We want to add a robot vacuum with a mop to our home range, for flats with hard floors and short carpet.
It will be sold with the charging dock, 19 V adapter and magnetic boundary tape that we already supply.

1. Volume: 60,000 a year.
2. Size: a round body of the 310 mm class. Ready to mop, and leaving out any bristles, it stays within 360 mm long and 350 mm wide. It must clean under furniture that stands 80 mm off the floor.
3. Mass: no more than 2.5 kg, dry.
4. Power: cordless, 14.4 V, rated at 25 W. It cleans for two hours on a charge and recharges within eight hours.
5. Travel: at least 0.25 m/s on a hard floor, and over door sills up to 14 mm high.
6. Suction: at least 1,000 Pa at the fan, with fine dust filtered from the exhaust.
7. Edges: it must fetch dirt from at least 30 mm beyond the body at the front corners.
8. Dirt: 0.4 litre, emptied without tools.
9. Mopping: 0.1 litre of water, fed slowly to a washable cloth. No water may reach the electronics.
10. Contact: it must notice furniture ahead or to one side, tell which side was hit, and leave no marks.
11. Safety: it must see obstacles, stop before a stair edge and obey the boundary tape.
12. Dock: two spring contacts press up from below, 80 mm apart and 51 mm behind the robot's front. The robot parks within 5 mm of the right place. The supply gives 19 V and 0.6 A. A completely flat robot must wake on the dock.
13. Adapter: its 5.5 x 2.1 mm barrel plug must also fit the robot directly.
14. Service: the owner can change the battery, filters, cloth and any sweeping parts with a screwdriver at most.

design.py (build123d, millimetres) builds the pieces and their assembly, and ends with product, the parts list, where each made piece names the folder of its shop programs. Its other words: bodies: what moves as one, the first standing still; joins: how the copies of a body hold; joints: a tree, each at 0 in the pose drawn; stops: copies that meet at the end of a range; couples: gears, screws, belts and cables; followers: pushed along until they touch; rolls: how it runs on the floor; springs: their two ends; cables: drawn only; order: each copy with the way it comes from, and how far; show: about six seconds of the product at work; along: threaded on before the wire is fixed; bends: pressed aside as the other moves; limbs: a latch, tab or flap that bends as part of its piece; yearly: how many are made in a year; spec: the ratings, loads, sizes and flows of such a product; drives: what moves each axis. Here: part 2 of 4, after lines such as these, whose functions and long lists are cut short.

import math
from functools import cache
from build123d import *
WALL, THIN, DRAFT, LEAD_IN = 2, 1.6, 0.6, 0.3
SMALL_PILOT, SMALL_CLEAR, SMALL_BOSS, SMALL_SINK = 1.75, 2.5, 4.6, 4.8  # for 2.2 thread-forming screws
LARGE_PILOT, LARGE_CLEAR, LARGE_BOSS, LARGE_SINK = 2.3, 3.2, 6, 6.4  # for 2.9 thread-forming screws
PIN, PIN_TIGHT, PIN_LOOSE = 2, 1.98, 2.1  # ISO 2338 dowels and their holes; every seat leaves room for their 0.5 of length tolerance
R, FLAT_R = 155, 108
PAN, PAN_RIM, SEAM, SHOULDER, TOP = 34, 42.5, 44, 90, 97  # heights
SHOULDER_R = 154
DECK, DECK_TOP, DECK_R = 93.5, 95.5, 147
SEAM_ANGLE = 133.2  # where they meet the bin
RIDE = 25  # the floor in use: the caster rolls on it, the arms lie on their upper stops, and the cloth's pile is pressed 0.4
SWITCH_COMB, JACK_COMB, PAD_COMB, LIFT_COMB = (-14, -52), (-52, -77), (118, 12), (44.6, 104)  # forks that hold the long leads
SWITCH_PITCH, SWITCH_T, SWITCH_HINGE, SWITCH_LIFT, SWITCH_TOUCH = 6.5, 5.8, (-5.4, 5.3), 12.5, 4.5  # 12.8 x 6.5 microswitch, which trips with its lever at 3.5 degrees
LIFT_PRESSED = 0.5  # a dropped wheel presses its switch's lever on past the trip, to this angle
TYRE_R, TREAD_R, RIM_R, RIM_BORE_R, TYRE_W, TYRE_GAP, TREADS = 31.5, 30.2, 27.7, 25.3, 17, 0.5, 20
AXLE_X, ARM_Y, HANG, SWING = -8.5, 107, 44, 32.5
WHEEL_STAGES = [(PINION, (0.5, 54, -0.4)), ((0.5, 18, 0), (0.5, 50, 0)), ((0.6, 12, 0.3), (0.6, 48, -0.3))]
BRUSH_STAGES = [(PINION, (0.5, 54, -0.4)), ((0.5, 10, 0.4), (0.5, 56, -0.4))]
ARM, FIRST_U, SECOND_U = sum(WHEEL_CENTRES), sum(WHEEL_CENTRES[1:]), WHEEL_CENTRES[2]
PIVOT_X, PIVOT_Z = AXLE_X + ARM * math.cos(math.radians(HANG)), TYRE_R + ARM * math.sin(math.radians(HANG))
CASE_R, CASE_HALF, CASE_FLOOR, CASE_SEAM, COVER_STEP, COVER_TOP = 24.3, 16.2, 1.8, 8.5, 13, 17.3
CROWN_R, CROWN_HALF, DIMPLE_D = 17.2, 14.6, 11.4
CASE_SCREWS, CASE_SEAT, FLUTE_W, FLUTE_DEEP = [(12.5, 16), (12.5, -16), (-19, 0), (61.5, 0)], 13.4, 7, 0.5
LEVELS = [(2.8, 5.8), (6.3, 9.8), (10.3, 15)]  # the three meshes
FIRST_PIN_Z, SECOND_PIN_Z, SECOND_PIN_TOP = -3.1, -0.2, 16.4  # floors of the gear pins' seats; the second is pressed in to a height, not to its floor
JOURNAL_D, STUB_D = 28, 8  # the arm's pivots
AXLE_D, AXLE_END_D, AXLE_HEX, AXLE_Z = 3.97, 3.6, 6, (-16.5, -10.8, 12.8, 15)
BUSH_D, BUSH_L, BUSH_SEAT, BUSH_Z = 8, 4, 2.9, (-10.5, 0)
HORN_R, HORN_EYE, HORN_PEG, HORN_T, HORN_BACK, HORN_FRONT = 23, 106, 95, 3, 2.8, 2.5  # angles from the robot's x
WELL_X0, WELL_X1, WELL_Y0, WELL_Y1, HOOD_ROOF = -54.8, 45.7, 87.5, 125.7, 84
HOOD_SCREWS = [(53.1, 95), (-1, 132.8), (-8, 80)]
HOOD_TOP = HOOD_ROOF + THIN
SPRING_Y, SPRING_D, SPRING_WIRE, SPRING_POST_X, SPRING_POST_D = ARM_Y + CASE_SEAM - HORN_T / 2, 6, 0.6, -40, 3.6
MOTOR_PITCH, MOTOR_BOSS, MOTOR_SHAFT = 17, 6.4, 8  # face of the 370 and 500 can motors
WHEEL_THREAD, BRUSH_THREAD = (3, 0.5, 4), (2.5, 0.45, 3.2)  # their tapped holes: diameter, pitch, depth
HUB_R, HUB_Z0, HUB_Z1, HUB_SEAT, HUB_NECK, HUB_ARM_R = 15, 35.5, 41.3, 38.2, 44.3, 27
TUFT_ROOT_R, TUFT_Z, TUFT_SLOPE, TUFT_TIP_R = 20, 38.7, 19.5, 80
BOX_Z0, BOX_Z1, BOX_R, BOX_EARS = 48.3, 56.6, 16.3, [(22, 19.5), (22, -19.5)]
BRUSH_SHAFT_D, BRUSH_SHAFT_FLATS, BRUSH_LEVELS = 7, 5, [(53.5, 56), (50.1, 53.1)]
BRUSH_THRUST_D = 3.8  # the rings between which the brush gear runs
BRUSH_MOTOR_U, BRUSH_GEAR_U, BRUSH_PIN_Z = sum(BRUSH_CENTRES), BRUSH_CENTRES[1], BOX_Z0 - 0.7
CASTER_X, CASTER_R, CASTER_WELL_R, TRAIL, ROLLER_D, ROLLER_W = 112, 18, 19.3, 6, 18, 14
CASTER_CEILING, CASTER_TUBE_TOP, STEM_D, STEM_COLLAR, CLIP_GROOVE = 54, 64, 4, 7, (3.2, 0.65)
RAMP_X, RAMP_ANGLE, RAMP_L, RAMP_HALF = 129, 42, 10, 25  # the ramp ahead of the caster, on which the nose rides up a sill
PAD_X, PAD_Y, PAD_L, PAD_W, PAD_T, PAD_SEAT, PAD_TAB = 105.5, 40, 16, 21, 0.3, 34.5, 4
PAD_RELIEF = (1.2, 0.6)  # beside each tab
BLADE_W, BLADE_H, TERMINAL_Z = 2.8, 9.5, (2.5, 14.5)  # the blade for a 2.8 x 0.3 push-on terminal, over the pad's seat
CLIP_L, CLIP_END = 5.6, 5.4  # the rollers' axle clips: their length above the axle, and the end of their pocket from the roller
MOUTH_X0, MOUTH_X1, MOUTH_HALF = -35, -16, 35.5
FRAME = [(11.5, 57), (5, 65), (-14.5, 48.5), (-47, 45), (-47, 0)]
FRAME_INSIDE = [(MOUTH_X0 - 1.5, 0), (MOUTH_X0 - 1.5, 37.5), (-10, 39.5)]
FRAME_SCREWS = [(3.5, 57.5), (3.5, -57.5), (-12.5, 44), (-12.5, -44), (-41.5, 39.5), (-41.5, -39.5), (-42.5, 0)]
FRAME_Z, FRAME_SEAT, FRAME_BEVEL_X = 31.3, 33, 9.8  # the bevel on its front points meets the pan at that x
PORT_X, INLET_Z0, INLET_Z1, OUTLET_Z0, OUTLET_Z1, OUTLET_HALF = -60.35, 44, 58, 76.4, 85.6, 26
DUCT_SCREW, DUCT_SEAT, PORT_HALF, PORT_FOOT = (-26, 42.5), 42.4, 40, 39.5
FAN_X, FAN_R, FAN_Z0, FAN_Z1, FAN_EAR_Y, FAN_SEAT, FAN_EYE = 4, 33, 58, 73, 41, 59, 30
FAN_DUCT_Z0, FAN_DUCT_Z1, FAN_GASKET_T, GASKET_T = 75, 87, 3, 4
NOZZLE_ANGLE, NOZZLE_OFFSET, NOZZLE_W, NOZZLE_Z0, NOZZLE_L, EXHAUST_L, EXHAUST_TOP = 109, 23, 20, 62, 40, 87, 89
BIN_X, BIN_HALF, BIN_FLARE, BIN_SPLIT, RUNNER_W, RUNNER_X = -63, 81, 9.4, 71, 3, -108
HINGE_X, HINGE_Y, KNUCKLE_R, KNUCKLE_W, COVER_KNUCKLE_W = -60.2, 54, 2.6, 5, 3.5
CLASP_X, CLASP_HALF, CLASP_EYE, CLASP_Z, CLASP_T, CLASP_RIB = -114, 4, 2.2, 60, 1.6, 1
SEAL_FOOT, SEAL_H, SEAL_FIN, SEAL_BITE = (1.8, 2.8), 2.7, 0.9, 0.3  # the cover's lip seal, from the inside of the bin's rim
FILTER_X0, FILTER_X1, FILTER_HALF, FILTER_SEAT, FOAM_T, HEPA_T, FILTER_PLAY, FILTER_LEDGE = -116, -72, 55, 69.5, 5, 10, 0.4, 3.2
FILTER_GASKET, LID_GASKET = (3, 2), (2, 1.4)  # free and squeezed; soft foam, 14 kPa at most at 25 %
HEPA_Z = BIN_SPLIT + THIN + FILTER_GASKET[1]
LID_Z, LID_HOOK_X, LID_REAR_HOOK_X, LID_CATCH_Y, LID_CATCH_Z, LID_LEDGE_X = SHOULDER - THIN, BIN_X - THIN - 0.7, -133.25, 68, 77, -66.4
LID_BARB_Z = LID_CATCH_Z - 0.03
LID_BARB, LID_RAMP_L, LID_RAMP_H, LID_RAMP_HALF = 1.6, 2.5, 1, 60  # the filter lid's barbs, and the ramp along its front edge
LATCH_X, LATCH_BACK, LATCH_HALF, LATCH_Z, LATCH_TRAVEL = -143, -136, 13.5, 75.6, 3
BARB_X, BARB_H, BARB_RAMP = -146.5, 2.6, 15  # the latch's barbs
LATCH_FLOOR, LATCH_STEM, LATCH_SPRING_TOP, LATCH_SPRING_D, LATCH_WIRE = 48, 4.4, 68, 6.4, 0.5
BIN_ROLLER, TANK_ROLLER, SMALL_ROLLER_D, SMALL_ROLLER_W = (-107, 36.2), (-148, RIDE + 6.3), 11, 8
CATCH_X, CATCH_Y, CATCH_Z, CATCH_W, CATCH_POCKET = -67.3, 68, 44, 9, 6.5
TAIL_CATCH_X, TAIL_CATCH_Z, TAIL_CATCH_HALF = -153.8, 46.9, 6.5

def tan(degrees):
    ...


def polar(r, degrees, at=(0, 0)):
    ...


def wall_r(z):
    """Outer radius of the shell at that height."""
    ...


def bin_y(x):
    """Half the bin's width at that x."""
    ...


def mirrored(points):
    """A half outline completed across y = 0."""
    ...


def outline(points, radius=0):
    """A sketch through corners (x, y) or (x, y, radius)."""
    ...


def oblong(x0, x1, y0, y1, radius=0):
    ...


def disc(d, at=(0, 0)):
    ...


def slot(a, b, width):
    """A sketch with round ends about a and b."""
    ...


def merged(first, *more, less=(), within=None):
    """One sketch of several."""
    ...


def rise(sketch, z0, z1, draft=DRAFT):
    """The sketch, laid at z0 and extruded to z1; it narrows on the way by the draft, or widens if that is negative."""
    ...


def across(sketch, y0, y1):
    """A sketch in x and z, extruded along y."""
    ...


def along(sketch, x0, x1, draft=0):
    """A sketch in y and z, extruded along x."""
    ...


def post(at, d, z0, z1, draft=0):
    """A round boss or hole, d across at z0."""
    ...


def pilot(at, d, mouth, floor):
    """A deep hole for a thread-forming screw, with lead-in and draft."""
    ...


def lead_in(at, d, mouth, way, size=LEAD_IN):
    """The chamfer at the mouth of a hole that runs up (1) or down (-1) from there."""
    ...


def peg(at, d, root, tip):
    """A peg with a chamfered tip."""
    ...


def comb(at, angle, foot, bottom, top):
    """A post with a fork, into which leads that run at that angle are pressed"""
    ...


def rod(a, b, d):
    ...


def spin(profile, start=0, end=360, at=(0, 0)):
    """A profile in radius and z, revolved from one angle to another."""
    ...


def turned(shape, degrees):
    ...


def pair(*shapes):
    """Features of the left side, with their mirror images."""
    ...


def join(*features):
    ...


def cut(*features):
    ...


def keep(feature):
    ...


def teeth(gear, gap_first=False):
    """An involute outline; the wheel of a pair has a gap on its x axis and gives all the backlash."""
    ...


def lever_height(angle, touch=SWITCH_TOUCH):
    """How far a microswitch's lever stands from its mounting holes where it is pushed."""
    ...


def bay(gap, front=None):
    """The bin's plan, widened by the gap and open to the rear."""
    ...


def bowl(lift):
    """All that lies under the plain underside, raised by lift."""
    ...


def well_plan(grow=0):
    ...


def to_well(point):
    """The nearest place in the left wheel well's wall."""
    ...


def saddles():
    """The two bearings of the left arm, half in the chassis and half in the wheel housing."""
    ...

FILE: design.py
def gear_wheel(gear, z0, z1, hub, web=THIN):
    """A moulded wheel: rim, web and hub."""
    with BuildPart(mode=Mode.PRIVATE) as wheel:
        add(rise(teeth(gear, gap_first=True), z0, z1, 0))
        hollow, deep = merged(disc(gear[0] * gear[1] - 4.6), less=[disc(hub)]), (z1 - z0 - web) / 2
        cut(rise(hollow, z0 - 1, z0 + deep, 0), rise(hollow, z1 - deep, z1 + 1, 0))
    return wheel.part


def compound_gear(wheel, wheel_z, pinion, pinion_z):
    """A wheel with the next stage's pinion on its face, loose on a dowel"""
    with BuildPart(mode=Mode.PRIVATE) as gear:
        add(gear_wheel(wheel, *wheel_z, pinion[0] * (pinion[1] + 4)))
        join(rise(teeth(pinion), *pinion_z, 0))
        cut(post((0, 0), PIN_LOOSE, min(*wheel_z, *pinion_z) - 1, max(*wheel_z, *pinion_z) + 1), lead_in((0, 0), PIN_LOOSE, min(*wheel_z, *pinion_z), 1))
    return gear.part


@cache
def make_first_gear():
    return compound_gear(WHEEL_STAGES[0][1], LEVELS[0], WHEEL_STAGES[1][0], (LEVELS[0][1], LEVELS[1][1]))


@cache
def make_second_gear():
    return compound_gear(WHEEL_STAGES[1][1], LEVELS[1], WHEEL_STAGES[2][0], (LEVELS[1][1], LEVELS[2][1]))


def hexagon(flats):
    return outline([polar(flats / math.sqrt(3), 60 * k) for k in range(6)])


@cache
def make_axle_gear():
    with BuildPart() as gear:
        add(gear_wheel(WHEEL_STAGES[2][1], *LEVELS[2], 10))
        join(post((0, 0), 7, LEVELS[2][0], BUSH_Z[1] + BUSH_L + 0.2, DRAFT))
        cut(post((0, 0), AXLE_D - 0.06, LEVELS[2][0], 20), post((0, 0), AXLE_D + 0.1, LEVELS[2][0], 0, -DRAFT), rise(hexagon(AXLE_HEX + 0.05), AXLE_Z[2], 20, 0))
        cut(lead_in((0, 0), AXLE_D - 0.06, AXLE_Z[2], -1), rise(hexagon(AXLE_HEX + 0.25 + 2 * LEAD_IN), LEVELS[2][1] + 0.1, LEVELS[2][1] - LEAD_IN - 0.1, 45))
    return gear.part


@cache
def make_axle():
    """Its hexagon drives in the gear, its knurled end in the wheel"""
    end, step, neck, head = AXLE_Z
    with BuildPart() as axle:
        add(spin([(0, end), (AXLE_END_D / 2 - 0.3, end), (AXLE_END_D / 2, end + 0.5), (AXLE_END_D / 2, step - 0.4), (AXLE_D / 2, step), (AXLE_D / 2, neck), (0, neck)]))
        with BuildSketch(Plane.XY.offset(neck)):
            add(hexagon(AXLE_HEX))
        extrude(amount=head - neck)
    return axle.part


def arm_plan(radius, half):
    return merged(disc(2 * radius), slot((0, 0), (ARM, 0), 2 * half))


def horn_point(angle, radius=HORN_R):
    """On the right arm's horn, in the arm's own frame."""
    return polar(radius, angle - HANG, (ARM, 0))


def case_boss(at):
    """The two beside the wheel's axle run into the wall."""
    return slot(at, (at[0] * 1.05, at[1] * 1.05), SMALL_BOSS) if at[1] else disc(SMALL_BOSS, at)


@cache
def make_right_gear_case():
    """The inner half of the right arm: the motor sits in its sleeve, which is also the arm's inner pivot."""
    seam = CASE_SEAM
    back, front = 180 - HANG, HORN_PEG - HANG - 90
    horn = merged(outline([polar(9, back + 90, polar(HORN_BACK, back, horn_point(HORN_EYE))), polar(HORN_FRONT, front, horn_point(HORN_PEG, 15.2)), polar(HORN_FRONT, front, horn_point(HORN_PEG)),
                           horn_point(HORN_PEG, HORN_R + 2.2), horn_point(HORN_EYE, HORN_R + 2.2), polar(HORN_BACK, back, horn_point(HORN_EYE))]),
                  disc(2 * HORN_BACK, horn_point(HORN_EYE)), disc(2 * HORN_FRONT, horn_point(HORN_PEG)))
    with BuildPart() as case:
        add(rise(arm_plan(CASE_R, CASE_HALF), seam, 0))
        join(rise(horn, seam - HORN_T, seam, 0), post(horn_point(HORN_PEG), 3, seam - 1, seam + 5.6, DRAFT))
        cut(rise(arm_plan(CASE_R - 1.5, CASE_HALF - 1.5), seam + 1, CASE_FLOOR))
        join(*[rise(case_boss(p), seam, 1, -DRAFT) for p in CASE_SCREWS], post((0, 0), BUSH_D + 3.4, 1, BUSH_Z[1] + BUSH_SEAT), post((0, 0), BUSH_D + 3.6, 0, BUSH_Z[0] + BUSH_L - BUSH_SEAT, 1),
             post((FIRST_U, 0), 5, 1, LEVELS[0][0] - 0.2), post((SECOND_U, 0), 4.6, 1, LEVELS[1][0] - 0.2, DRAFT),
             *[post((u, 0), 4.8, 1, floor - 1, 1) for u, floor in ((FIRST_U, FIRST_PIN_Z), (SECOND_U, SECOND_PIN_Z))])
        collar = WELL_Y0 + 0.3 - ARM_Y
        join(spin([(12.3, 0), (15.2, 0), (14.8, collar), (JOURNAL_D / 2, collar), (JOURNAL_D / 2 - 0.06, collar - 3), (12.7, collar - 3)], at=(ARM, 0)))
        cut(*[post(p, SMALL_PILOT + 0.1, seam, CASE_FLOOR, 1) for p in CASE_SCREWS], post((0, 0), BUSH_D - 1.5, 1, -20, 1), post((0, 0), BUSH_D - 0.06, BUSH_Z[1], 20), post((0, 0), BUSH_D - 0.06, BUSH_Z[0] + BUSH_L, -20),
            post((FIRST_U, 0), PIN_TIGHT, FIRST_PIN_Z, 20), post((SECOND_U, 0), PIN_TIGHT, SECOND_PIN_Z, 20), post((ARM, 0), MOTOR_BOSS + 0.1, -1, 5),
            *[post((ARM, s * MOTOR_PITCH / 2), WHEEL_THREAD[0] + 0.2, -1, 5) for s in (-1, 1)], post(horn_point(HORN_EYE), 2, 0, 20))
        cut(lead_in((0, 0), BUSH_D - 0.06, BUSH_Z[1] + BUSH_SEAT, -1), lead_in((0, 0), BUSH_D - 0.06, BUSH_Z[0] + BUSH_L - BUSH_SEAT, 1), lead_in((ARM, 0), MOTOR_BOSS + 0.1, 0, 1),
            lead_in((FIRST_U, 0), PIN_TIGHT, LEVELS[0][0] - 0.2, -1), lead_in((SECOND_U, 0), PIN_TIGHT, LEVELS[1][0] - 0.2, -1))
        flute = rise(merged(disc(2 * CASE_R + 1), less=[disc(2 * (CASE_R - FLUTE_DEEP))], within=oblong(0, 30, -FLUTE_W / 2, FLUTE_W / 2)), seam + 0.5, -0.5, -DRAFT)
        cut(*[turned(flute, math.degrees(math.atan2(y, x))) for x, y in CASE_SCREWS[:3]])  # a shallow flute over each of the three screw bosses round the wheel's axle
    return case.part


@cache
def make_left_gear_case():
    with BuildPart() as case:
        add(mirror(make_right_gear_case(), about=Plane.XZ, mode=Mode.PRIVATE))
    return case.part


@cache
def make_gear_cover():
    seam, inside, collar = CASE_SEAM, COVER_TOP - 1.7, WELL_Y1 - 0.5 - ARM_Y
    crown = merged(arm_plan(CROWN_R, CROWN_HALF), *[slot((0, 0), p, 7) for p in CASE_SCREWS[:3]]).outer_wire().offset_2d(1).offset_2d(-1)  # blended where the ears meet it
    with BuildPart() as cover:
        add(rise(arm_plan(CASE_R, CASE_HALF), seam, COVER_STEP))
        fillet(cover.edges().group_by(Axis.Z)[-1], 0.6)
        join(rise(Face(crown), COVER_STEP - 1, COVER_TOP))
        fillet(cover.edges().group_by(Axis.Z)[-1], 0.4)
        join(post((ARM, 0), STUB_D + 3, COVER_TOP - 1, collar, 1), post((ARM, 0), STUB_D, collar, collar + 3, 1))
        cut(rise(arm_plan(CASE_R - 1.5, CASE_HALF - 1.5), seam - 1, COVER_STEP - 1.5), rise(arm_plan(CROWN_R - 1.5, CROWN_HALF - 1.5), seam, inside),
            post((ARM, 0), STUB_D - 3.4, inside - 1, collar + 1.4, DRAFT), spin([(0, COVER_TOP - 0.7), (DIMPLE_D / 2 - 0.5, COVER_TOP - 0.7), (DIMPLE_D / 2, COVER_TOP), (DIMPLE_D / 2, 20), (0, 20)]))
        # Locating lip, screw bosses and the gear pins' seats
        lip = merged(disc(2 * CASE_R - 1.6), less=[disc(2 * CASE_R - 5.4)], within=oblong(-17, 6, 0, 30))
        skirt = merged(disc(2 * CASE_R - 3.3), less=[disc(2 * CASE_R - 5.4)], within=oblong(-17, 6, 0, 30))
        join(*pair(rise(lip, seam, COVER_STEP - 1, -1.5), rise(skirt, seam - 1.2, seam, 0)), *[rise(case_boss(p), seam, COVER_STEP - 0.5, -1) for p in CASE_SCREWS],
             *[post(p, 6.6, COVER_STEP - 1, inside + 0.5, -1) for p in CASE_SCREWS],
             post((FIRST_U, 0), 4.6, LEVELS[1][1] + 0.2, inside + 0.5, -1), post((SECOND_U, 0), 5, LEVELS[2][1] + 0.2, inside + 0.5))
        cut(*[post(p, SMALL_SINK, CASE_SEAT, 20, -DRAFT) for p in CASE_SCREWS], *[post(p, SMALL_CLEAR, CASE_SEAT, seam - 1, -1) for p in CASE_SCREWS],
            post((FIRST_U, 0), PIN + 0.15, LEVELS[1][1] + 0.2, inside, 0.7), post((SECOND_U, 0), PIN + 0.05, 5, SECOND_PIN_TOP + 0.05))
        cut(lead_in((FIRST_U, 0), PIN + 0.15, LEVELS[1][1] + 0.2, 1, 0.5), lead_in((SECOND_U, 0), PIN + 0.05, LEVELS[2][1] + 0.2, 1))
    return cover.part


RIM_Z0, RIM_Z1 = -TYRE_GAP - TYRE_W, -TYRE_GAP
RIM_MIDDLE = (RIM_Z0 + RIM_Z1) / 2


def rim_seat(r):
    """The tyre's seat, with a bead round its middle."""
    return [(r, RIM_Z0), (r + 0.1, RIM_MIDDLE - 1.6), (r + 0.8, RIM_MIDDLE - 0.8), (r + 0.8, RIM_MIDDLE + 0.8), (r + 0.1, RIM_MIDDLE + 1.6), (r, RIM_Z1)]


@cache
def make_rim():
    hub_end = BUSH_Z[0] - 0.2
    with BuildPart() as rim:
        add(spin([(0, RIM_Z0), *rim_seat(RIM_R), (RIM_BORE_R, RIM_Z1), (RIM_BORE_R - 0.2, RIM_Z0 + WALL), (4.1, RIM_Z0 + WALL), (4, hub_end), (0, hub_end)]))
        join(*[turned(rise(oblong(3.5, RIM_BORE_R + 0.5, -0.6, 0.6), RIM_Z0 + 1, RIM_Z0 + WALL + 3, 0), 60 * k) for k in range(6)])
        cut(post((0, 0), AXLE_END_D - 0.01, AXLE_Z[0], 0), lead_in((0, 0), AXLE_END_D, hub_end, -1, 0.5))  # the axle's knurl bites in here, and its end stops on the floor
    return rim.part


@cache
def make_tyre():
    edge = TYRE_W / 2
    shoulder = [(-3.2, edge), (4.6, edge), (2.6, 3.8), (-5.2, 3.8)]
    blocks = [shoulder, [(u, -w) for u, w in shoulder], [(-2, 2.7), (-4.2, 0), (-2, -2.7), (5, -2.7), (2.8, 0), (5, 2.7)]]
    with BuildPart() as pitch:
        add([along(outline(block), TREAD_R - 1.5, TYRE_R + 1) for block in blocks])
        keep(spin([(0, -edge), (TYRE_R - 0.6, -edge), (TYRE_R, -edge + 1.2), (TYRE_R, edge - 1.2), (TYRE_R - 0.6, edge), (0, edge)], -30, 30))
    with BuildPart() as tyre:
        add(spin([*rim_seat(RIM_R - 0.6), (TREAD_R, RIM_Z1), (TREAD_R, RIM_Z0)]))
        with Locations((0, 0, RIM_MIDDLE)), PolarLocations(0, TREADS):
            add(pitch.solids())
    return tyre.part


HORN_FRONT_X = PIVOT_X + (HOOD_TOP - PIVOT_Z) / tan(HORN_PEG - SWING) + HORN_FRONT / math.sin(math.radians(HORN_PEG - SWING))
SPRING_X, SPRING_Z = polar(HORN_R, HORN_EYE, (PIVOT_X, PIVOT_Z))
LIFT_SWITCH = (polar(HORN_R, HORN_PEG, (PIVOT_X, PIVOT_Z))[0] - 1.5 - lever_height(LIFT_PRESSED), 124.1)
RAISED_AXLE = polar(-ARM, HANG - SWING, (PIVOT_X, PIVOT_Z))


@cache
def make_left_wheel_housing():
    """Caps the arm's pivots and the wheel; the ends of its slot stop the arm's horn"""
    def hood(grow):
        with BuildPart(mode=Mode.PRIVATE) as body:
            side = merged(outline([(-60, 60), (50, 60), (50, HOOD_ROOF + grow), (-43.3 - 0.45 * grow, HOOD_ROOF + grow), (-60, 65.2 + 1.5 * grow)]))
            join(across(side, 80, 135), across(merged(disc(2 * (TYRE_R + 1.3 + grow), RAISED_AXLE), within=oblong(-60, 20, 80, 100)), 80, 135)
                 & rise(oblong(-70, 30, 70, ARM_Y + 1 + grow), PIVOT_Z, 95))
            keep(rise(well_plan(grow), PIVOT_Z - (0 if grow else 1), 95))
        return body.part
    switch_x, switch_y = LIFT_SWITCH
    with BuildPart() as housing:
        add(hood(THIN))
        join(*[rise(slot(p, to_well(p), 7), PIVOT_Z, PIVOT_Z + 2.5, 0) for p in HOOD_SCREWS],
             rise(oblong(switch_x - 1.6, switch_x + 1.6, WELL_Y1 + 0.5, switch_y + 5.2), PIVOT_Z, HOOD_TOP),
             comb(LIFT_COMB, 90, HOOD_TOP - 1, HOOD_TOP + 1.1, HOOD_TOP + 5.4),
             *[peg((switch_x, switch_y + k * SWITCH_PITCH / 2), 2.04, HOOD_TOP - 1, HOOD_TOP + 5) for k in (-1, 1)], post((SPRING_POST_X, SPRING_Y), SPRING_POST_D, HOOD_TOP - 1, DECK - 0.6, DRAFT))
        cut(hood(0), *saddles(), *[post(p, LARGE_CLEAR, 60, 80) for p in HOOD_SCREWS])
        horn_y = ARM_Y + CASE_SEAM
        cut(rise(merged(oblong(SPRING_X - HORN_BACK, HORN_FRONT_X, horn_y - HORN_T - 0.6, horn_y + 0.6), oblong(switch_x + 5.4, HORN_FRONT_X, horn_y, horn_y + 6.3)), HOOD_ROOF - 1, HOOD_TOP + 1, 0))
    return housing.part


@cache
def make_right_wheel_housing():
    with BuildPart() as housing:
        add(mirror(make_left_wheel_housing(), about=Plane.XZ, mode=Mode.PRIVATE))
    return housing.part


SPRING_L = SPRING_X - (SPRING_POST_X - SPRING_POST_D / 2 - SPRING_WIRE / 2)


def coil(outer, wire, length):
    with BuildPart(mode=Mode.PRIVATE) as spring:
        with BuildSketch():
            Circle(outer / 2)
            Circle(outer / 2 - wire, mode=Mode.SUBTRACT)
        extrude(amount=length)
    return spring.part


@cache
def make_arm_spring():
    """One hook goes through the eye of the arm's horn, the other over the wheel housing's post.

    With the arm's weight it gives 2.7 N at the tyre, under half the wheel's share of the weight, so that the arm stays on its upper stop at rated torque, with the tank on or off"""
    with BuildPart() as spring:
        add(coil(SPRING_D, SPRING_WIRE, SPRING_L))
        for z, wide in ((0, HORN_T), (SPRING_L, SPRING_POST_D)):  # the room inside the hooks
            with Locations((0, 0, z)):
                Box(wide, SPRING_D + 1, 2 * (wide + SPRING_WIRE), mode=Mode.SUBTRACT)
    return spring.part


def box_plan(grow=0):
    return merged(slot((0, 0), (BRUSH_GEAR_U, 0), 2 * (BOX_R + grow)), slot((BRUSH_GEAR_U, 0), (BRUSH_MOTOR_U, 0), 2 * (12.8 + grow)))


def box_ears():
    return merged(box_plan(), slot(*BOX_EARS, 7))


@cache
def make_brush_case():
    floor = BOX_Z0 + 1.5
    with BuildPart() as case:
        add(rise(box_plan(), BOX_Z1, BOX_Z0))
        join(*[post(p, LARGE_BOSS, BOX_Z1, BOX_Z0, DRAFT) for p in BOX_EARS], rise(oblong(BOX_EARS[0][0] - 0.8, BOX_EARS[0][0] + 0.8, -18, 18), BOX_Z1, BOX_Z0, DRAFT),
             post((0, 0), BRUSH_SHAFT_D + 4, floor, HUB_NECK + 1, DRAFT), post((BRUSH_GEAR_U, 0), 5, floor, BOX_Z0 - 2))
        cut(rise(box_plan(-1.4), BOX_Z1 + 1, floor))
        join(post((0, 0), BRUSH_SHAFT_D + 3, floor - 1, floor + 0.2), post((BRUSH_GEAR_U, 0), BRUSH_THRUST_D, floor - 1, floor + 0.2))
        cut(post((0, 0), BRUSH_SHAFT_D + 0.25, HUB_NECK + 1, 60, -0.5), post((BRUSH_GEAR_U, 0), PIN_TIGHT, BRUSH_PIN_Z, 60), *[post(p, LARGE_CLEAR, BOX_Z0, 60, -DRAFT) for p in BOX_EARS])
        cut(lead_in((0, 0), BRUSH_SHAFT_D + 0.35, floor + 0.2, -1), lead_in((BRUSH_GEAR_U, 0), PIN_TIGHT, floor + 0.2, -1))
    return case.part


@cache
def make_brush_lid():
    top, pad = BOX_Z1 + THIN, BRUSH_LEVELS[0][1] + 0.2
    with BuildPart() as lid:
        add(rise(box_ears(), BOX_Z1, top, 0))
        join(rise(merged(box_plan(-1.55), less=[box_plan(-2.6)], within=oblong(-20, 5, -20, 20)), BOX_Z1 - 1.2, top - 1, 0),
             rise(merged(box_plan(-1.55), less=[box_plan(-2.6)], within=oblong(BRUSH_MOTOR_U + 4, 60, -20, 20)), BOX_Z1 - 1.2, top - 1, 0), post((BRUSH_GEAR_U, 0), BRUSH_THRUST_D, pad, top - 1))
        cut(post((0, 0), 2.6, 50, 60), post((BRUSH_GEAR_U, 0), PIN + 0.05, 50, 60), post((BRUSH_MOTOR_U, 0), MOTOR_BOSS + 0.1, 50, 60),
            *[post((BRUSH_MOTOR_U, s * MOTOR_PITCH / 2), BRUSH_THREAD[0] + 0.2, 50, 60) for s in (-1, 1)], *[post(p, LARGE_CLEAR, 50, 60) for p in BOX_EARS])
        cut(lead_in((0, 0), 2.6, BOX_Z1, 1), lead_in((BRUSH_GEAR_U, 0), PIN + 0.05, pad, 1), lead_in((BRUSH_MOTOR_U, 0), MOTOR_BOSS + 0.1, top, -1))
    return lid.part

@cache
def make_brush_gear():
    return compound_gear(BRUSH_STAGES[0][1], BRUSH_LEVELS[0], BRUSH_STAGES[1][0], (BRUSH_LEVELS[1][0], BRUSH_LEVELS[0][0]))


def shaft_flats(gap=0):
    return merged(disc(BRUSH_SHAFT_D + gap), within=oblong(-9, 9, -(BRUSH_SHAFT_FLATS + gap) / 2, (BRUSH_SHAFT_FLATS + gap) / 2))


@cache
def make_brush_spindle():
    """The output gear and its shaft, whose flats drive the brush"""
    z0, z1 = BRUSH_LEVELS[1]
    with BuildPart() as spindle:
        add(gear_wheel(BRUSH_STAGES[1][1], z0, z1, 10))
        join(post((0, 0), BRUSH_SHAFT_D, HUB_NECK, z0, -0.5), rise(shaft_flats(), HUB_NECK, HUB_SEAT + 1.5, 0.5),
             post((0, 0), 4, z1, BOX_Z1 - 0.2, DRAFT), peg((0, 0), 2.4, z1, BOX_Z1 + THIN))
        cut(pilot((0, 0), LARGE_PILOT, HUB_SEAT + 1.5, z1 - 1))
    return spindle.part


TUFT_PLACES = [Rot(0, 0, 120 * k) * Pos(TUFT_ROOT_R, 0, TUFT_Z) * Rot(0, TUFT_SLOPE, 0) for k in range(3)]
STUB_PLACE = Rot(0, 0, 60) * Pos(HUB_R, 0, TUFT_Z + 0.55) * Rot(0, TUFT_SLOPE / 2, 0)


def bundle(length):
    """Bristles along x."""
    strands = [(y, 0) for y in (-1.6, -0.55, 0.55, 1.6)] + [(y, z) for y in (-1.05, 0, 1.05) for z in (-0.8, 0.8)]
    return along(merged(*[disc(1.4, p) for p in strands]), 0, length)


@cache
def make_tuft():
    with BuildPart() as tuft:
        add(bundle((TUFT_TIP_R - TUFT_ROOT_R) / math.cos(math.radians(TUFT_SLOPE))))
    return tuft.part


@cache
def make_short_tuft():
    with BuildPart() as tuft:
        add(bundle(8))
    return tuft.part


@cache
def make_brush_hub():
    section = lambda r, z, half: Plane.YZ.offset(r) * outline([(y, z + up) for y, up in ((3.5, 0), (2.6, half), (-2.6, half), (-3.5, 0), (-2.6, -half), (2.6, -half))])
    on_slope = lambda r: TUFT_Z - (r - TUFT_ROOT_R) * tan(TUFT_SLOPE)
    with BuildPart(mode=Mode.PRIVATE) as arm:
        loft([section(HUB_R - 2, TUFT_Z + 0.4, 1.6), section(TUFT_ROOT_R - 1, on_slope(TUFT_ROOT_R - 1), 2.3), section(HUB_ARM_R, on_slope(HUB_ARM_R), 2.5)], ruled=True)
    with BuildPart(mode=Mode.PRIVATE) as stub:
        loft([section(HUB_R - 2, TUFT_Z + 0.6, 1.9), section(HUB_R + 3, on_slope(HUB_R + 3) - 0.6, 2.5)], ruled=True)
    with BuildPart() as hub:
        add(spin([(0, HUB_Z0), (8, HUB_Z0), (HUB_R, TUFT_Z - 0.7), (HUB_R, HUB_Z1), (HUB_R - 2.2, HUB_Z1), (HUB_R - 2.3, TUFT_Z + 0.3), (7.5, HUB_Z0 + WALL), (5.4, HUB_Z0 + WALL), (5.3, HUB_NECK), (0, HUB_NECK)]))
        join(*[turned(arm.part, 120 * k) for k in range(3)], turned(stub.part, 60))
        cut(post((0, 0), LARGE_SINK, 30, HUB_SEAT), post((0, 0), LARGE_CLEAR, 30, 50), rise(shaft_flats(0.12), HUB_SEAT + 1.5, 50, -0.5),
            *[place * make_tuft() for place in TUFT_PLACES], STUB_PLACE * make_short_tuft())
    return hub.part


def ring(outer, inner, thick):
    with BuildPart(mode=Mode.PRIVATE) as washer:
        with BuildSketch():
            Circle(outer / 2)
            Circle(inner / 2, mode=Mode.SUBTRACT)
        extrude(amount=thick)
    return washer.part


@cache
def make_felt_washer():
    return ring(13.2, BRUSH_SHAFT_D - 0.2, 1)  # keeps hair out of the bearing


ROLLER_Z = RIDE + ROLLER_D / 2
CUP_TOP, CUP_RIM = CASTER_CEILING - 1.2, ROLLER_Z + 11.5


def axle_seat(x, z, half, mouth):
    """The open slots in which a roller's axle bears, in the cheeks beside it; half is half the roller's width."""
    r = PIN / 2 + 0.03
    return across(merged(disc(2 * r, (x, z)), outline([(x - r, z), (x - r - 0.3, mouth), (x + r + 0.3, mouth), (x + r, z)])), -half - 2.5, half + 2.5)


def clip_pockets(x, z, half, mouth, grow=0):
    """Beyond each cheek, the room in which the axle's clip stands free; its end wall stops the axle."""
    return pair(rise(oblong(x - 3.4 - grow, x + 3.4 + grow, half + 1.8 - grow, half + CLIP_END + grow), mouth, z + CLIP_L + grow))


def axle_clips(x, z, half):
    """Two fingers hang in each pocket, and spread 0.25 each (1 % strain) as the axle is pressed up between them."""
    root = CLIP_L + 0.5
    side = [(0.95, root), (1.02, -0.2), (0.76, -0.75), (0.76, -1), (1.4, -2.1), (2.1, -2.1), (2.25, root)]
    band = rise(oblong(x - 3, x + 3, half + 2.8, half + 4.4), z + root, z - 2.5)
    return pair(*[across(outline([(x + k * u, z + w) for u, w in side]), half, half + CLIP_END) & band for k in (-1, 1)])


@cache
def make_caster_cup():
    """Built about the swivel axis."""
    foot, rim, axle = RIDE + 4.5, CUP_RIM, (-TRAIL, ROLLER_Z, ROLLER_W / 2)
    arch = lambda grow, low: (across(merged(disc(ROLLER_D + 1.4 + 2 * grow, (-TRAIL, ROLLER_Z)), oblong(-40, 40, low, ROLLER_Z)), -20, 20)
                              & rise(oblong(-TRAIL - ROLLER_D / 2 - 0.8 - grow, -TRAIL + ROLLER_D / 2 + 0.8 + grow, -ROLLER_W / 2 - 0.4 - grow, ROLLER_W / 2 + 0.4 + grow), low, 60))
    with BuildPart() as cup:
        add(spin([(0, foot), (12, foot, 6), (CASTER_R - 0.2, PAN + 1, 5), (CASTER_R, rim), (0, rim)]))
        with BuildPart(mode=Mode.PRIVATE) as room:
            add(spin([(0, foot + THIN), (11.4, foot + THIN), (CASTER_R - 1.9, PAN + 2), (CASTER_R - THIN, rim + 1), (0, rim + 1)]))
            cut(arch(THIN, foot - 1), *clip_pockets(*axle, foot - 1, 1.3))
        cut(*room.solids())
        join(post((0, 0), 8, CUP_TOP, ROLLER_Z + 4, -DRAFT))
        cut(arch(0, foot - 2), post((0, 0), STEM_D - 0.08, CUP_TOP - 7.5, 60), lead_in((0, 0), STEM_D - 0.08, CUP_TOP, -1), axle_seat(*axle, foot - 2), *clip_pockets(*axle, foot - 2))
        join(*axle_clips(*axle))
        cut(*[across(merged(oblong(6, 20, foot - 1, PAN + 1), less=[outline([(4, foot + 0.5), (11.8, foot + 0.5, 5.5), (CASTER_R - 0.8, PAN + 1.2), (4, PAN + 1.2)])]), y - 0.6, y + 0.6) for y in (-6, 0, 6)])  # skid grooves
    return cup.part


def barrel(d, width, crown):
    """A roller along z, loose on a dowel and cored from both ends."""
    with BuildPart(mode=Mode.PRIVATE) as roller:
        with BuildSketch(Plane.XZ):
            with BuildLine():
                ThreePointArc((d / 2 - crown, -width / 2), (d / 2, 0), (d / 2 - crown, width / 2))
                Polyline((d / 2 - crown, width / 2), (PIN / 2 + 0.1, width / 2), (PIN / 2 + 0.1, -width / 2), (d / 2 - crown, -width / 2))
            make_face()
        revolve(axis=Axis.Z)
        if d > 12:
            cut(*[rise(merged(disc(d - 2 * crown - 3), less=[disc(5.4)]), s * (width / 2 + 0.1), s * 1, 1) for s in (-1, 1)])
    return roller.part


@cache
def make_caster_roller():
    return barrel(ROLLER_D, ROLLER_W, 1.8)


@cache
def make_tail_roller():
    return barrel(SMALL_ROLLER_D, SMALL_ROLLER_W, 0.8)


STEM_Z = (CUP_TOP - 7, CUP_TOP, CASTER_CEILING, CASTER_TUBE_TOP + 0.15, CASTER_TUBE_TOP + 2.5)  # foot, collar, shank, groove, top


@cache
def make_caster_stem():
    foot, collar, shank, groove, top = STEM_Z
    r, (neck, wide) = STEM_D / 2, CLIP_GROOVE
    with BuildPart() as stem:
        add(spin([(0, foot), (r - 0.3, foot), (r, foot + 0.5), (r, collar), (STEM_COLLAR / 2, collar, 0.3), (STEM_COLLAR / 2, shank, 0.3), (r, shank), (r, groove),
                  (neck / 2, groove), (neck / 2, groove + wide), (r, groove + wide), (r, top - 0.4), (r - 0.3, top), (0, top)]))  # groove for a DIN 6799 clip
    return stem.part


PAD_FLOOR, PAD_FOLD = PAN + WALL - PAD_SEAT, 2.6
TAB_END = PAD_FLOOR + PAD_FOLD - 2.5 * PAD_T + 0.75 * math.pi * PAD_T  # the tabs' height before they are folded


def charging_pad(folded):
    """Built on its seat; two tabs go up through the floor and are folded over inside, and a blade stays upright for the lead's terminal."""
    t, r, x, y, top = PAD_T, PAD_T, PAD_L / 2, PAD_W / 2, PAD_FLOOR
    upright = lambda at, end: [(at - 2, -t), (at + t / 2, -t, r + t), (at + t / 2, end), (at - t / 2, end), (at - t / 2, 0, r), (at - 2, 0)]
    bent = [(x - 2, -t), (x + t / 2, -t, r + t), (x + t / 2, top + t, r + t), (x - PAD_FOLD, top + t), (x - PAD_FOLD, top), (x - t / 2, top, r), (x - t / 2, 0, r), (x - 2, 0)]
    with BuildPart(mode=Mode.PRIVATE) as pad:
        with BuildSketch(Plane.XY.offset(-t)):
            RectangleRounded(PAD_L, PAD_W, 1)
            with Locations((x, 0), (-x, 0)):
                Rectangle(2 * PAD_RELIEF[0], PAD_TAB + 2 * PAD_RELIEF[1], mode=Mode.SUBTRACT)
            with Locations((0, -y)):
                Rectangle(BLADE_W + 2 * PAD_RELIEF[1], 2 * PAD_RELIEF[0], mode=Mode.SUBTRACT)
        extrude(amount=t)
        join(*[turned(across(outline(bent if folded else upright(x, TAB_END)), -PAD_TAB / 2, PAD_TAB / 2), a) for a in (0, 180)],
             turned(across(outline(upright(y, BLADE_H)), -BLADE_W / 2, BLADE_W / 2), -90))
    return pad.part


@cache
def make_charging_pad():
    return charging_pad(folded=True)


def frame_plan():
    outer = [(x, y, r) for (x, y), r in zip(FRAME, (0.8, 4, 3, 7))]
    inner = [(x, y, 0) for x, y in FRAME_INSIDE[1:]]
    flip = lambda points: [(x, -y, r) for x, y, r in reversed(points)]
    return outline([*outer, *flip(outer), *flip(inner), *inner])


def lip_plan(front, back):
    """A band along the frame's inner edge, from so far in front of it to so far behind."""
    corners = [FRAME[0], *FRAME_INSIDE[:0:-1]]
    lines = []
    for far in (-front, back):
        points, path = [], [Vector(p) for p in (*corners, *[(x, -y) for x, y in reversed(corners)])]
        for k, p in enumerate(path):
            ways = [(b - a).normalized() for a, b in zip(path[max(k - 1, 0):k + 1], path[max(k - 1, 0) + 1:k + 2])]
            normals = [Vector(w.Y, -w.X) for w in ways]
            mean = (normals[0] + normals[-1]).normalized()
            q = p + mean * (far / mean.dot(normals[0]))
            points.append((q.X, q.Y))
        lines.append(points)
    return outline([*lines[0], *reversed(lines[1])])


@cache
def make_inlet_frame():
    with BuildPart() as frame:
        add(rise(frame_plan(), FRAME_Z, PAN, 0))
        foot, head = (polar(far, RAMP_ANGLE, (FRAME_BEVEL_X, PAN)) for far in (-6, 4))
        cut(across(outline([foot, (head[0], foot[1]), head]), -70, 70))  # so that the two front points ride up a sill
        cut(rise(lip_plan(1, 2.4), PAN - 0.8, PAN + 1, 0), *[post(p, SMALL_SINK - 0.2, 30, FRAME_SEAT) for p in FRAME_SCREWS], *[post(p, SMALL_CLEAR, 30, 40) for p in FRAME_SCREWS])
    return frame.part


@cache
def make_inlet_lip():
    """A blade round the back of the mouth; the frame clamps its foot."""
    with BuildPart() as lip:
        add(rise(lip_plan(1.2, 0), RIDE + 1.5, PAN, 0))
        join(rise(lip_plan(1.2, 2.3), PAN - 0.9, PAN, 0))
    return lip.part


def port_flange(z0, parting, z1):
    """The face that a gasket sticks to."""
    return [rise(oblong(PORT_X - 1, PORT_X + THIN, -PORT_HALF, PORT_HALF), parting, z) for z in (z0, z1)]


def elbow(grow, foot, end):
    side = outline([(MOUTH_X1 + grow + 0.1, foot), (MOUTH_X1 + grow, 42 + 0.4 * grow), (-32 + 0.4 * grow, INLET_Z1 + grow - 0.3), (end, INLET_Z1 + grow), (end, INLET_Z0 - grow),
                    (MOUTH_X0 - grow, INLET_Z0 - grow + 0.3), (MOUTH_X0 - grow - 0.1, foot)])
    return across(side, -50, 50)


def inlet_passage():
    return elbow(0, PAN + 1, PORT_X - 2) & (along(oblong(-MOUTH_HALF, MOUTH_HALF, INLET_Z0 - 0.7, 100), PORT_X - 2, 0, DRAFT) + rise(oblong(MOUTH_X0 - 1, 0, -MOUTH_HALF, MOUTH_HALF), PAN + 1, INLET_Z0 + 0.3))


@cache
def make_inlet_duct():
    """An elbow from the mouth to the bin"""
    with BuildPart() as duct:
        add(elbow(THIN, PAN + WALL, PORT_X) & rise(oblong(-70, 0, -MOUTH_HALF - THIN, MOUTH_HALF + THIN), PAN + WALL, 70))
        join(*port_flange(PORT_FOOT, DUCT_SEAT, BIN_SPLIT - 1.6), *pair(rise(slot((DUCT_SCREW[0], MOUTH_HALF + 1), DUCT_SCREW, 6), DUCT_SEAT, DUCT_SEAT + WALL, 0),
                                                                        rise(oblong(DUCT_SCREW[0] - 3, DUCT_SCREW[0] + 3, MOUTH_HALF, MOUTH_HALF + WALL + 0.2), DUCT_SEAT, PAN + WALL)))
        cut(inlet_passage(), rise(oblong(PORT_X - 3, PORT_X, -50, 50), 30, 80, 0), *pair(post(DUCT_SCREW, SMALL_CLEAR, 40, 50)))
    return duct.part


def gasket(half, z0, z1, window_half, window_z0, window_z1):
    """Built flat, x across the robot and y up"""
    with BuildPart(mode=Mode.PRIVATE) as seal:
        add(rise(merged(oblong(-half, half, z0, z1, 1), less=[oblong(-window_half, window_half, window_z0, window_z1, 1)]), 0, GASKET_T, 0))
    return seal.part


@cache
def make_inlet_gasket():
    return gasket(PORT_HALF - 0.5, INLET_Z0 - 4, INLET_Z1 + 4, MOUTH_HALF, INLET_Z0, INLET_Z1)


@cache
def make_outlet_gasket():
    return gasket(OUTLET_HALF + 4, OUTLET_Z0 - 4, OUTLET_Z1 + 4, OUTLET_HALF, OUTLET_Z0, OUTLET_Z1)


@cache
def make_fan_gasket():
    return ring(FAN_EYE + 12, FAN_EYE, FAN_GASKET_T)


def fan_duct_plan(grow, end):
    return outline(mirrored([(FAN_X + FAN_EYE / 2 + 4 + grow, 20 + grow, 15 + grow), (end, OUTLET_HALF + grow + 0.1)]))


def fan_passage():
    return rise(fan_duct_plan(0, PORT_X - 2), FAN_DUCT_Z0, FAN_DUCT_Z1, 0) & along(oblong(-50, 50, OUTLET_Z0, OUTLET_Z1), PORT_X - 2, 40, 0.5)


@cache
def make_fan_duct():
    """From the bin's clean side to the fan's eye"""
    z0 = FAN_DUCT_Z0
    with BuildPart() as duct:
        add(rise(fan_duct_plan(THIN, PORT_X), z0, FAN_DUCT_Z1))
        join(*port_flange(BIN_SPLIT - 1.4, z0, SHOULDER), rise(slot((FAN_X, -FAN_EAR_Y), (FAN_X, FAN_EAR_Y), 9), z0, z0 + WALL, 0), *pair(post((FAN_X, FAN_EAR_Y), 7, z0, FAN_Z1)))
        cut(fan_passage(), rise(oblong(PORT_X - 3, PORT_X, -50, 50), 60, 95, 0), post((FAN_X, 0), FAN_EYE, z0 - 1, z0 + 4), *pair(post((FAN_X, FAN_EAR_Y), LARGE_CLEAR, 70, 80)))
    return duct.part


NOZZLE_PLACE = Pos(FAN_X, 0) * Rot(0, 0, NOZZLE_ANGLE) * Pos(0, NOZZLE_OFFSET)
EXHAUST_SEAT, EXHAUST_OVERSIZE = EXHAUST_L - 6, 3  # the foam is cut larger than the duct's mouth, which grips it against the blast


def exhaust_section(x, grow):
    flare = max(x - NOZZLE_L - 6, 0) / (EXHAUST_SEAT - NOZZLE_L - 6)
    top, grow = FAN_Z1 + (EXHAUST_TOP - FAN_Z1) * min(flare, 1), grow + max(x - NOZZLE_L, 0) * tan(DRAFT)
    return Plane.YZ.offset(x) * oblong(-NOZZLE_W / 2 - grow, NOZZLE_W / 2 + grow, NOZZLE_Z0 - grow, top + grow, 1 + grow)


@cache
def make_exhaust_duct():
    """A soft sleeve on the fan's nozzle, built with x along the flow; it blows into the shell, which vents through both grilles"""
    stations = (NOZZLE_L - 8, NOZZLE_L, NOZZLE_L + 6, EXHAUST_SEAT, EXHAUST_L)
    with BuildPart() as duct:
        loft([exhaust_section(x, 1.4) for x in stations], ruled=True)
        loft([exhaust_section(x, -0.1) for x in stations], ruled=True, mode=Mode.SUBTRACT)
    return duct.part


@cache
def make_exhaust_foam():
    with BuildPart() as foam:
        with BuildSketch():
            RectangleRounded(NOZZLE_W + EXHAUST_OVERSIZE, EXHAUST_TOP - NOZZLE_Z0 + EXHAUST_OVERSIZE, 1.5)
        extrude(amount=EXHAUST_L - EXHAUST_SEAT)
    return foam.part


def skin(inner_foot, inner_top, z0, z1):
    """The shell's wall where the bin carries it, between the two seams."""
    return spin([(inner_foot, z0), (wall_r(z0), z0), (wall_r(z1), z1), (inner_top, z1)], SEAM_ANGLE + 0.4, 360 - SEAM_ANGLE - 0.4)


def knuckle(z_wall):
    """A hinge lug on the bin's front wall, in x and z"""
    gusset = outline([(BIN_X - 0.8, BIN_SPLIT), (HINGE_X, BIN_SPLIT), (HINGE_X, BIN_SPLIT + math.copysign(KNUCKLE_R, z_wall - BIN_SPLIT)), (BIN_X - 0.8, z_wall)])
    return merged(disc(2 * KNUCKLE_R, (HINGE_X, BIN_SPLIT)), gusset)


def latch_well(grow):
    return oblong(-170, LATCH_BACK + 0.4 + grow, -LATCH_HALF - 0.4 - grow, LATCH_HALF + 0.4 + grow)


def grip_plan(grow):
    return outline(mirrored([(-131 + grow, 22.5 + grow, 1 + grow), (-170, 31 + grow)]))


def bin_windows():
    """The inlet, and the two ledges that the tank's hooks catch on."""
    return [along(oblong(-MOUTH_HALF + 1, MOUTH_HALF - 1, INLET_Z0, INLET_Z1, 2), BIN_X + 1, BIN_X - 3), *pair(along(oblong(CATCH_Y - 5.4, CATCH_Y + 5.4, CATCH_Z, CATCH_Z + 5), BIN_X + 1, CATCH_X - 1, 0.5))]


def tail_notch():
    """In the bin's rear wall, for the tank's lip"""
    return along(oblong(-TAIL_CATCH_HALF - 0.5, TAIL_CATCH_HALF + 0.5, TAIL_CATCH_Z - 0.1, TAIL_CATCH_Z + 2.1), -R - 3, TAIL_CATCH_X + 0.2)


def cover_windows():
    """The outlet, and the two front ledges that the filter lid catches on"""
    return [along(oblong(-OUTLET_HALF, OUTLET_HALF, OUTLET_Z0, OUTLET_Z1, 1), BIN_X + 1, LID_LEDGE_X - 1), *pair(along(oblong(LID_CATCH_Y - 5, LID_CATCH_Y + 5, LID_CATCH_Z - 3.5, LID_CATCH_Z), BIN_X + 1, BIN_X - 3))]


def rear_window():
    """The lid's third ledge, in the wall of the latch's well"""
    return along(oblong(-5, 5, LID_CATCH_Z - 3.5, LID_CATCH_Z), LATCH_BACK - 1, LID_REAR_HOOK_X + 0.5)


CLASP = Pos(CLASP_X, bin_y(CLASP_X)) * Rot(0, 0, -BIN_FLARE)  # on the left side wall, with y outward


def clasp_eye():
    """The opening of the cover's clasp, which runs out at the top"""
    return CLASP * rise(oblong(-CLASP_EYE, CLASP_EYE, 0.15, CLASP_T + 0.3), CLASP_Z, BIN_SPLIT + 5, -DRAFT)


def clasp():
    """A loop that hangs from the cover and snaps under the end of a rib on the bin: 6 N shut it, and a pull of 11 N frees it"""
    tip = CLASP_Z - 3
    with BuildPart(mode=Mode.PRIVATE) as loop:
        add(rise(oblong(-CLASP_HALF, CLASP_HALF, 0.1, 0.1 + CLASP_T), BIN_SPLIT, tip))
        join(rise(oblong(-CLASP_HALF, CLASP_HALF, -0.5, 0.1 + CLASP_T), BIN_SPLIT, BIN_SPLIT + 4))
        cut(rise(oblong(-CLASP_EYE, CLASP_EYE, -1, 3), CLASP_Z, BIN_SPLIT + 5, -DRAFT), along(outline([(0, tip + 2), (0, tip - 0.1), (CLASP_RIB + 0.15, tip - 0.1)]), -5, 5))
    return CLASP * loop.part


def clasp_rib():
    """Its end slopes at 45 degrees"""
    side = outline([(-0.8, BIN_SPLIT), (CLASP_RIB + 0.1, BIN_SPLIT), (CLASP_RIB, CLASP_Z + CLASP_RIB - 0.15), (-0.8, CLASP_Z - 0.95)])
    return CLASP * (along(side, -2, 2) & rise(oblong(0.8 - CLASP_EYE, CLASP_EYE - 0.8, -2, 2), BIN_SPLIT, CLASP_Z - 2))


def bin_mouth(gap):
    """Inside the bin's rim."""
    return merged(bay(-THIN - gap), less=[latch_well(THIN + gap)], within=disc(2 * (wall_r(BIN_SPLIT) - THIN - gap)))


@cache
def make_bin():
    """Holds 0.4 litres under the filters."""
    top = BIN_SPLIT
    catches = lambda grow: oblong(CATCH_X - CATCH_POCKET - grow, CATCH_X + 0.3 + 4 * grow, CATCH_Y - 6 - grow, CATCH_Y + 6 + grow)
    roller_x, roller_z = BIN_ROLLER
    axle = (*BIN_ROLLER, SMALL_ROLLER_W / 2)
    pocket = lambda grow, side: oblong(roller_x - SMALL_ROLLER_D / 2 - 0.7 - grow, roller_x + SMALL_ROLLER_D / 2 + 0.7 + grow, -side, side)
    with BuildPart() as room:
        add(rise(bay(-THIN), top + 1, PAN))
        keep(spin([(0, 30), (R - WALL - 0.8, 30), (wall_r(top) - THIN, top + 2), (0, top + 2)]))
        cut(bowl(THIN + 0.2), rise(latch_well(THIN), top + 2, PAN, -DRAFT), rise(grip_plan(THIN), LATCH_FLOOR + WALL, PAN, -DRAFT),
            *pair(rise(catches(THIN), CATCH_Z + 6.5, PAN, -DRAFT)), rise(pocket(THIN, SMALL_ROLLER_W / 2 + 0.4 + THIN), roller_z + 7.6, PAN, -DRAFT), *clip_pockets(*axle, PAN - 1, THIN))
    with BuildPart() as tub:
        add(rise(bay(0), top, PAN - 1))
        keep(post((0, 0), 2 * R - 3, 30, 80))
        join(skin(R - THIN - 0.2, wall_r(top) - THIN, 40, top), *pair(rise(outline([(x, bin_y(x) + out) for x, out in ((BIN_X - 3, -0.8), (BIN_X - 3, RUNNER_W), (RUNNER_X, RUNNER_W), (RUNNER_X, -0.8))]), top - WALL, top, 0)))
        cut(bowl(0), room.part)
        cut(rise(latch_well(0), top + 1, LATCH_FLOOR + WALL, DRAFT) & post((0, 0), 2 * (R - WALL - 0.7), 40, 80, -DRAFT), rise(grip_plan(0), LATCH_FLOOR, PAN - 1, -DRAFT) & post((0, 0), 2 * (R - WALL - 0.6), 30, 50, DRAFT),
            post((LATCH_X, 0), LATCH_STEM, 40, 60), lead_in((LATCH_X, 0), LATCH_STEM, LATCH_FLOOR + WALL, -1))
        join(*pair(across(knuckle(top - 5), HINGE_Y - KNUCKLE_W - 0.1, HINGE_Y - 0.1), clasp_rib()))
        cut(*pair(rise(catches(0), PAN - 1, CATCH_Z + 5, DRAFT)),
            *bin_windows(), tail_notch(), rod((HINGE_X, -70, top), (HINGE_X, 70, top), PIN),
            rise(pocket(0, SMALL_ROLLER_W / 2 + 0.4), PAN - 1, roller_z + 6, DRAFT), axle_seat(*axle, PAN - 1), *clip_pockets(*axle, PAN - 1))
        join(*axle_clips(*axle))
    return tub.part


def filter_plan(grow, front=None):
    return oblong(FILTER_X0 - grow, FILTER_X1 + grow if front is None else front, -FILTER_HALF - grow, FILTER_HALF + grow, max(2 + grow, 0.6))


def cover_room(gap):
    """Inside the cover's walls, at their top."""
    return merged(bay(-THIN - gap), less=[latch_well(THIN + gap)], within=disc(2 * (SHOULDER_R - THIN - gap)))


@cache
def make_bin_cover():
    """Holds the filters, and swings up to empty the bin."""
    z0, floor = BIN_SPLIT, BIN_SPLIT + THIN
    with BuildPart() as room:
        add(rise(bay(-THIN - 0.2), SHOULDER + 1, floor))
        keep(post((0, 0), 2 * (SHOULDER_R - THIN), SHOULDER + 1, z0, DRAFT))
        cut(rise(latch_well(THIN + 0.2), SHOULDER + 2, z0, -DRAFT), rise(filter_plan(FILTER_PLAY + THIN, BIN_X + 3), LID_Z - LID_GASKET[1], z0, -DRAFT))
    with BuildPart() as cover:
        add(rise(bay(0), z0, SHOULDER))
        keep(post((0, 0), 2 * SHOULDER_R - 1.5, 60, 100))
        join(skin(SHOULDER_R - THIN - 0.25, SHOULDER_R - THIN, z0, SHOULDER), rise(filter_plan(THIN - FILTER_LEDGE), z0 + 0.5, FILTER_SEAT - THIN))
        cut(room.part, rise(latch_well(0), z0 - 1, SHOULDER + 1, -DRAFT))
        # Filter pocket with the gasket's ledge, the foam's well with its grid, the way to the outlet, the lid's catches and the hinge
        cut(rise(filter_plan(FILTER_PLAY), floor, SHOULDER + 1, -DRAFT), rise(filter_plan(-FILTER_LEDGE), FILTER_SEAT, floor + 1, -DRAFT),
            rise(oblong(FILTER_X1 - 3, LID_LEDGE_X, 2 - FILTER_HALF, FILTER_HALF - 2), floor, SHOULDER + 1, -DRAFT),
            *[rise(oblong(FILTER_X0 + 5, FILTER_X1 - 5, y - 11.5, y + 11.5, 2), 60, FILTER_SEAT + 1, 0) for y in (-37.5, -12.5, 12.5, 37.5)], *cover_windows(), rear_window())
        join(rise(merged(bin_mouth(SEAL_FOOT[1]), less=[bin_mouth(SEAL_FOOT[1] + 1.2)]), z0 + 0.5, z0 - SEAL_H, 0))  # carries the seal
        join(*pair(across(knuckle(z0 + 5), HINGE_Y + 0.1, HINGE_Y + COVER_KNUCKLE_W + 0.1), clasp()))
        cut(rod((HINGE_X, -70, z0), (HINGE_X, 70, z0), PIN + 0.3))
    return cover.part


@cache
def make_bin_seal():
    """Its foot is stuck round the cover's lip, and its fin wipes the inside of the bin's rim"""
    (outer, inner), z0 = SEAL_FOOT, BIN_SPLIT - SEAL_H
    with BuildPart() as seal:
        add(rise(bin_mouth(outer), z0, BIN_SPLIT, 0))
        join(rise(bin_mouth(-SEAL_BITE), z0, z0 + SEAL_FIN, 0))
        cut(rise(bin_mouth(inner), z0 - 1, BIN_SPLIT + 1, 0))
    return seal.part


def hook(x, z, root, thick, barb, half, back=0):
    """A snap arm from its root to a barb at z that faces +x; back slopes the catch so that a pull frees it."""
    way = math.copysign(1, z - root)
    side = outline([(x - 0.15, root), (x, z - way * back), (x + barb, z), (x + barb - 0.05, z + way * 0.5), (x - 0.4, z + way * 2.8), (x - thick + 0.2, z + way * 2.8), (x - thick - 0.1, root)])
    return across(side, -half, half) & rise(oblong(x - 5, x + 5, -half, half), root, z + way * 3)


def lid_notches(foot):
    """The lid's barbs are moulded through these."""
    gap = rise(oblong(-0.15, 2, -4.6, 4.6), foot, SHOULDER + 1, 0)
    return [*pair(Pos(LID_HOOK_X, LID_CATCH_Y) * gap), Pos(LID_REAR_HOOK_X, 0) * turned(gap, 180)]


@cache
def make_filter_lid():
    """It presses the HEPA filter onto its gasket, and its own gasket onto the pocket's rim; pressing the two front barbs in through their windows frees it.

    Its ramp leads it under the upper housing's ribs, which hold it flat against the gaskets"""
    snap, plan = hook(0, LID_BARB_Z, LID_Z + 0.2, 1.3, LID_BARB, 4), cover_room(0.45)
    front = plan.bounding_box().max.X
    with BuildPart() as lid:
        add(rise(plan, LID_Z, SHOULDER, 0))
        cut(across(outline([(front, SHOULDER - LID_RAMP_H), (front, SHOULDER), (front - LID_RAMP_L, SHOULDER)]), -LID_RAMP_HALF, LID_RAMP_HALF))
        join(rise(merged(filter_plan(-0.6), less=[filter_plan(-1.9, 0)]), LID_Z + 0.5, HEPA_Z + HEPA_T, 0.5),
             *[rise(oblong(FILTER_X1 - 6, FILTER_X1, y - 0.65, y + 0.65), LID_Z + 0.5, HEPA_Z + HEPA_T, 0.5) for y in (-33, -11, 11, 33)],  # the air passes between these
             *pair(Pos(LID_HOOK_X, LID_CATCH_Y) * snap), Pos(LID_REAR_HOOK_X, 0) * turned(snap, 180))
        cut(*lid_notches(LID_Z), *pair(post((FILTER_X0 + 16, FILTER_HALF + 15), 18, LID_Z - 1, SHOULDER + 1)))
    return lid.part


@cache
def make_foam_filter():
    with BuildPart() as foam:
        add(rise(filter_plan(-FILTER_LEDGE), 0, FOAM_T, 0))
    return foam.part


@cache
def make_filter_gasket():
    with BuildPart() as seal:  # under the whole of the HEPA filter's frame
        add(rise(merged(filter_plan(FILTER_PLAY / 2), less=[filter_plan(-FILTER_LEDGE)]), 0, FILTER_GASKET[0], 0))
    return seal.part


@cache
def make_lid_gasket():
    with BuildPart() as seal:
        add(rise(merged(filter_plan(FILTER_PLAY + 2.4, LID_LEDGE_X + 1.3), less=[filter_plan(FILTER_PLAY, LID_LEDGE_X - 1)]), 0, LID_GASKET[0], 0))
    return seal.part


@cache
def make_hepa_filter():
    x0, x1 = FILTER_X0 + 3.6, FILTER_X1 - 3.6
    with BuildPart() as hepa:  # a frame round pleated paper
        add(rise(merged(filter_plan(0), less=[oblong(x0, x1, -FILTER_HALF + 5, FILTER_HALF - 5)]), 0, HEPA_T, 0))
        pleats = [(-FILTER_HALF + 4.6 + 3.6 * k, 1 + (HEPA_T - 2.8) * (k % 2)) for k in range(29)]
        join(along(outline([*pleats, *[(y, z + 0.8) for y, z in reversed(pleats)]]), x0 - 0.5, x1 + 0.5))
    return hepa.part


FLAP_W, FLAP_H, FLAP_T = 2 * MOUTH_HALF + 4, 22, 0.5
FLAP_PLACE = Pos(BIN_X - THIN - (BIN_SPLIT + 1 - INLET_Z0 + 2) * tan(DRAFT), 0, INLET_Z0 - 2) * Rot(0, DRAFT, 0) * Plane((0, 0, 0), x_dir=(0, -1, 0), z_dir=(-1, 0, 0)).location


@cache
def make_inlet_flap():
    """Stuck on along its top; suction lifts it"""
    with BuildPart() as flap:
        add(rise(oblong(-FLAP_W / 2, FLAP_W / 2, 0, FLAP_H, 1.5), 0, FLAP_T, 0))
    return flap.part


@cache
def make_bin_latch():
    """A finger presses its scoop down, which takes the two barbs from behind the catch; as the bin is pushed home, their long ramps do so with under 5 N."""
    foot, head, face = LATCH_Z - THIN, SHOULDER - 0.3, LATCH_BACK - WALL - 0.1
    with BuildPart() as latch:
        add(rise(oblong(-160, LATCH_BACK, -LATCH_HALF, LATCH_HALF), foot, head))
        keep(spin([(0, 60), (wall_r(60) - 0.1, 60), (wall_r(95) - 0.1, 95), (0, 95)], 160, 200))
        cut(rise(oblong(-170, face, 2.1 - LATCH_HALF, LATCH_HALF - 2.1), head + 1, LATCH_Z))
        crest = BARB_X + 0.5
        join(*pair(across(outline([(BARB_X, head - 0.1), (crest + BARB_H / tan(BARB_RAMP), head - 0.1), (crest + BARB_H / tan(BARB_RAMP), head), (crest, head + BARB_H), (BARB_X, head + BARB_H)]),
                          LATCH_HALF - 2.05, LATCH_HALF - 0.2)),
             rise(oblong(-152.8, -151.4, -LATCH_HALF + 1, LATCH_HALF - 1), LATCH_Z - 1, LATCH_Z + 1.2, 0))
        # Guide fins and ribs, spring seat and stem
        join(*pair(rise(oblong(-151.6, LATCH_BACK, LATCH_HALF - 1.6, LATCH_HALF), foot, 60), rise(oblong(LATCH_BACK - 1, LATCH_BACK + 0.38, 9.5, 11), foot, head, 0.5)),
             post((LATCH_X, 0), LATCH_STEM, foot + 0.5, LATCH_FLOOR, 0.5),
             *[rise(oblong(LATCH_X - a, LATCH_X + a, -b, b), foot + 0.5, LATCH_SPRING_TOP) for a, b in ((3.8, 0.7), (0.7, 3.8))])
        cut(pilot((LATCH_X, 0), SMALL_PILOT, LATCH_FLOOR, LATCH_FLOOR + 12))
    return latch.part


@cache
def make_latch_spring():
    return coil(LATCH_SPRING_D, LATCH_WIRE, LATCH_SPRING_TOP - LATCH_FLOOR - WALL)
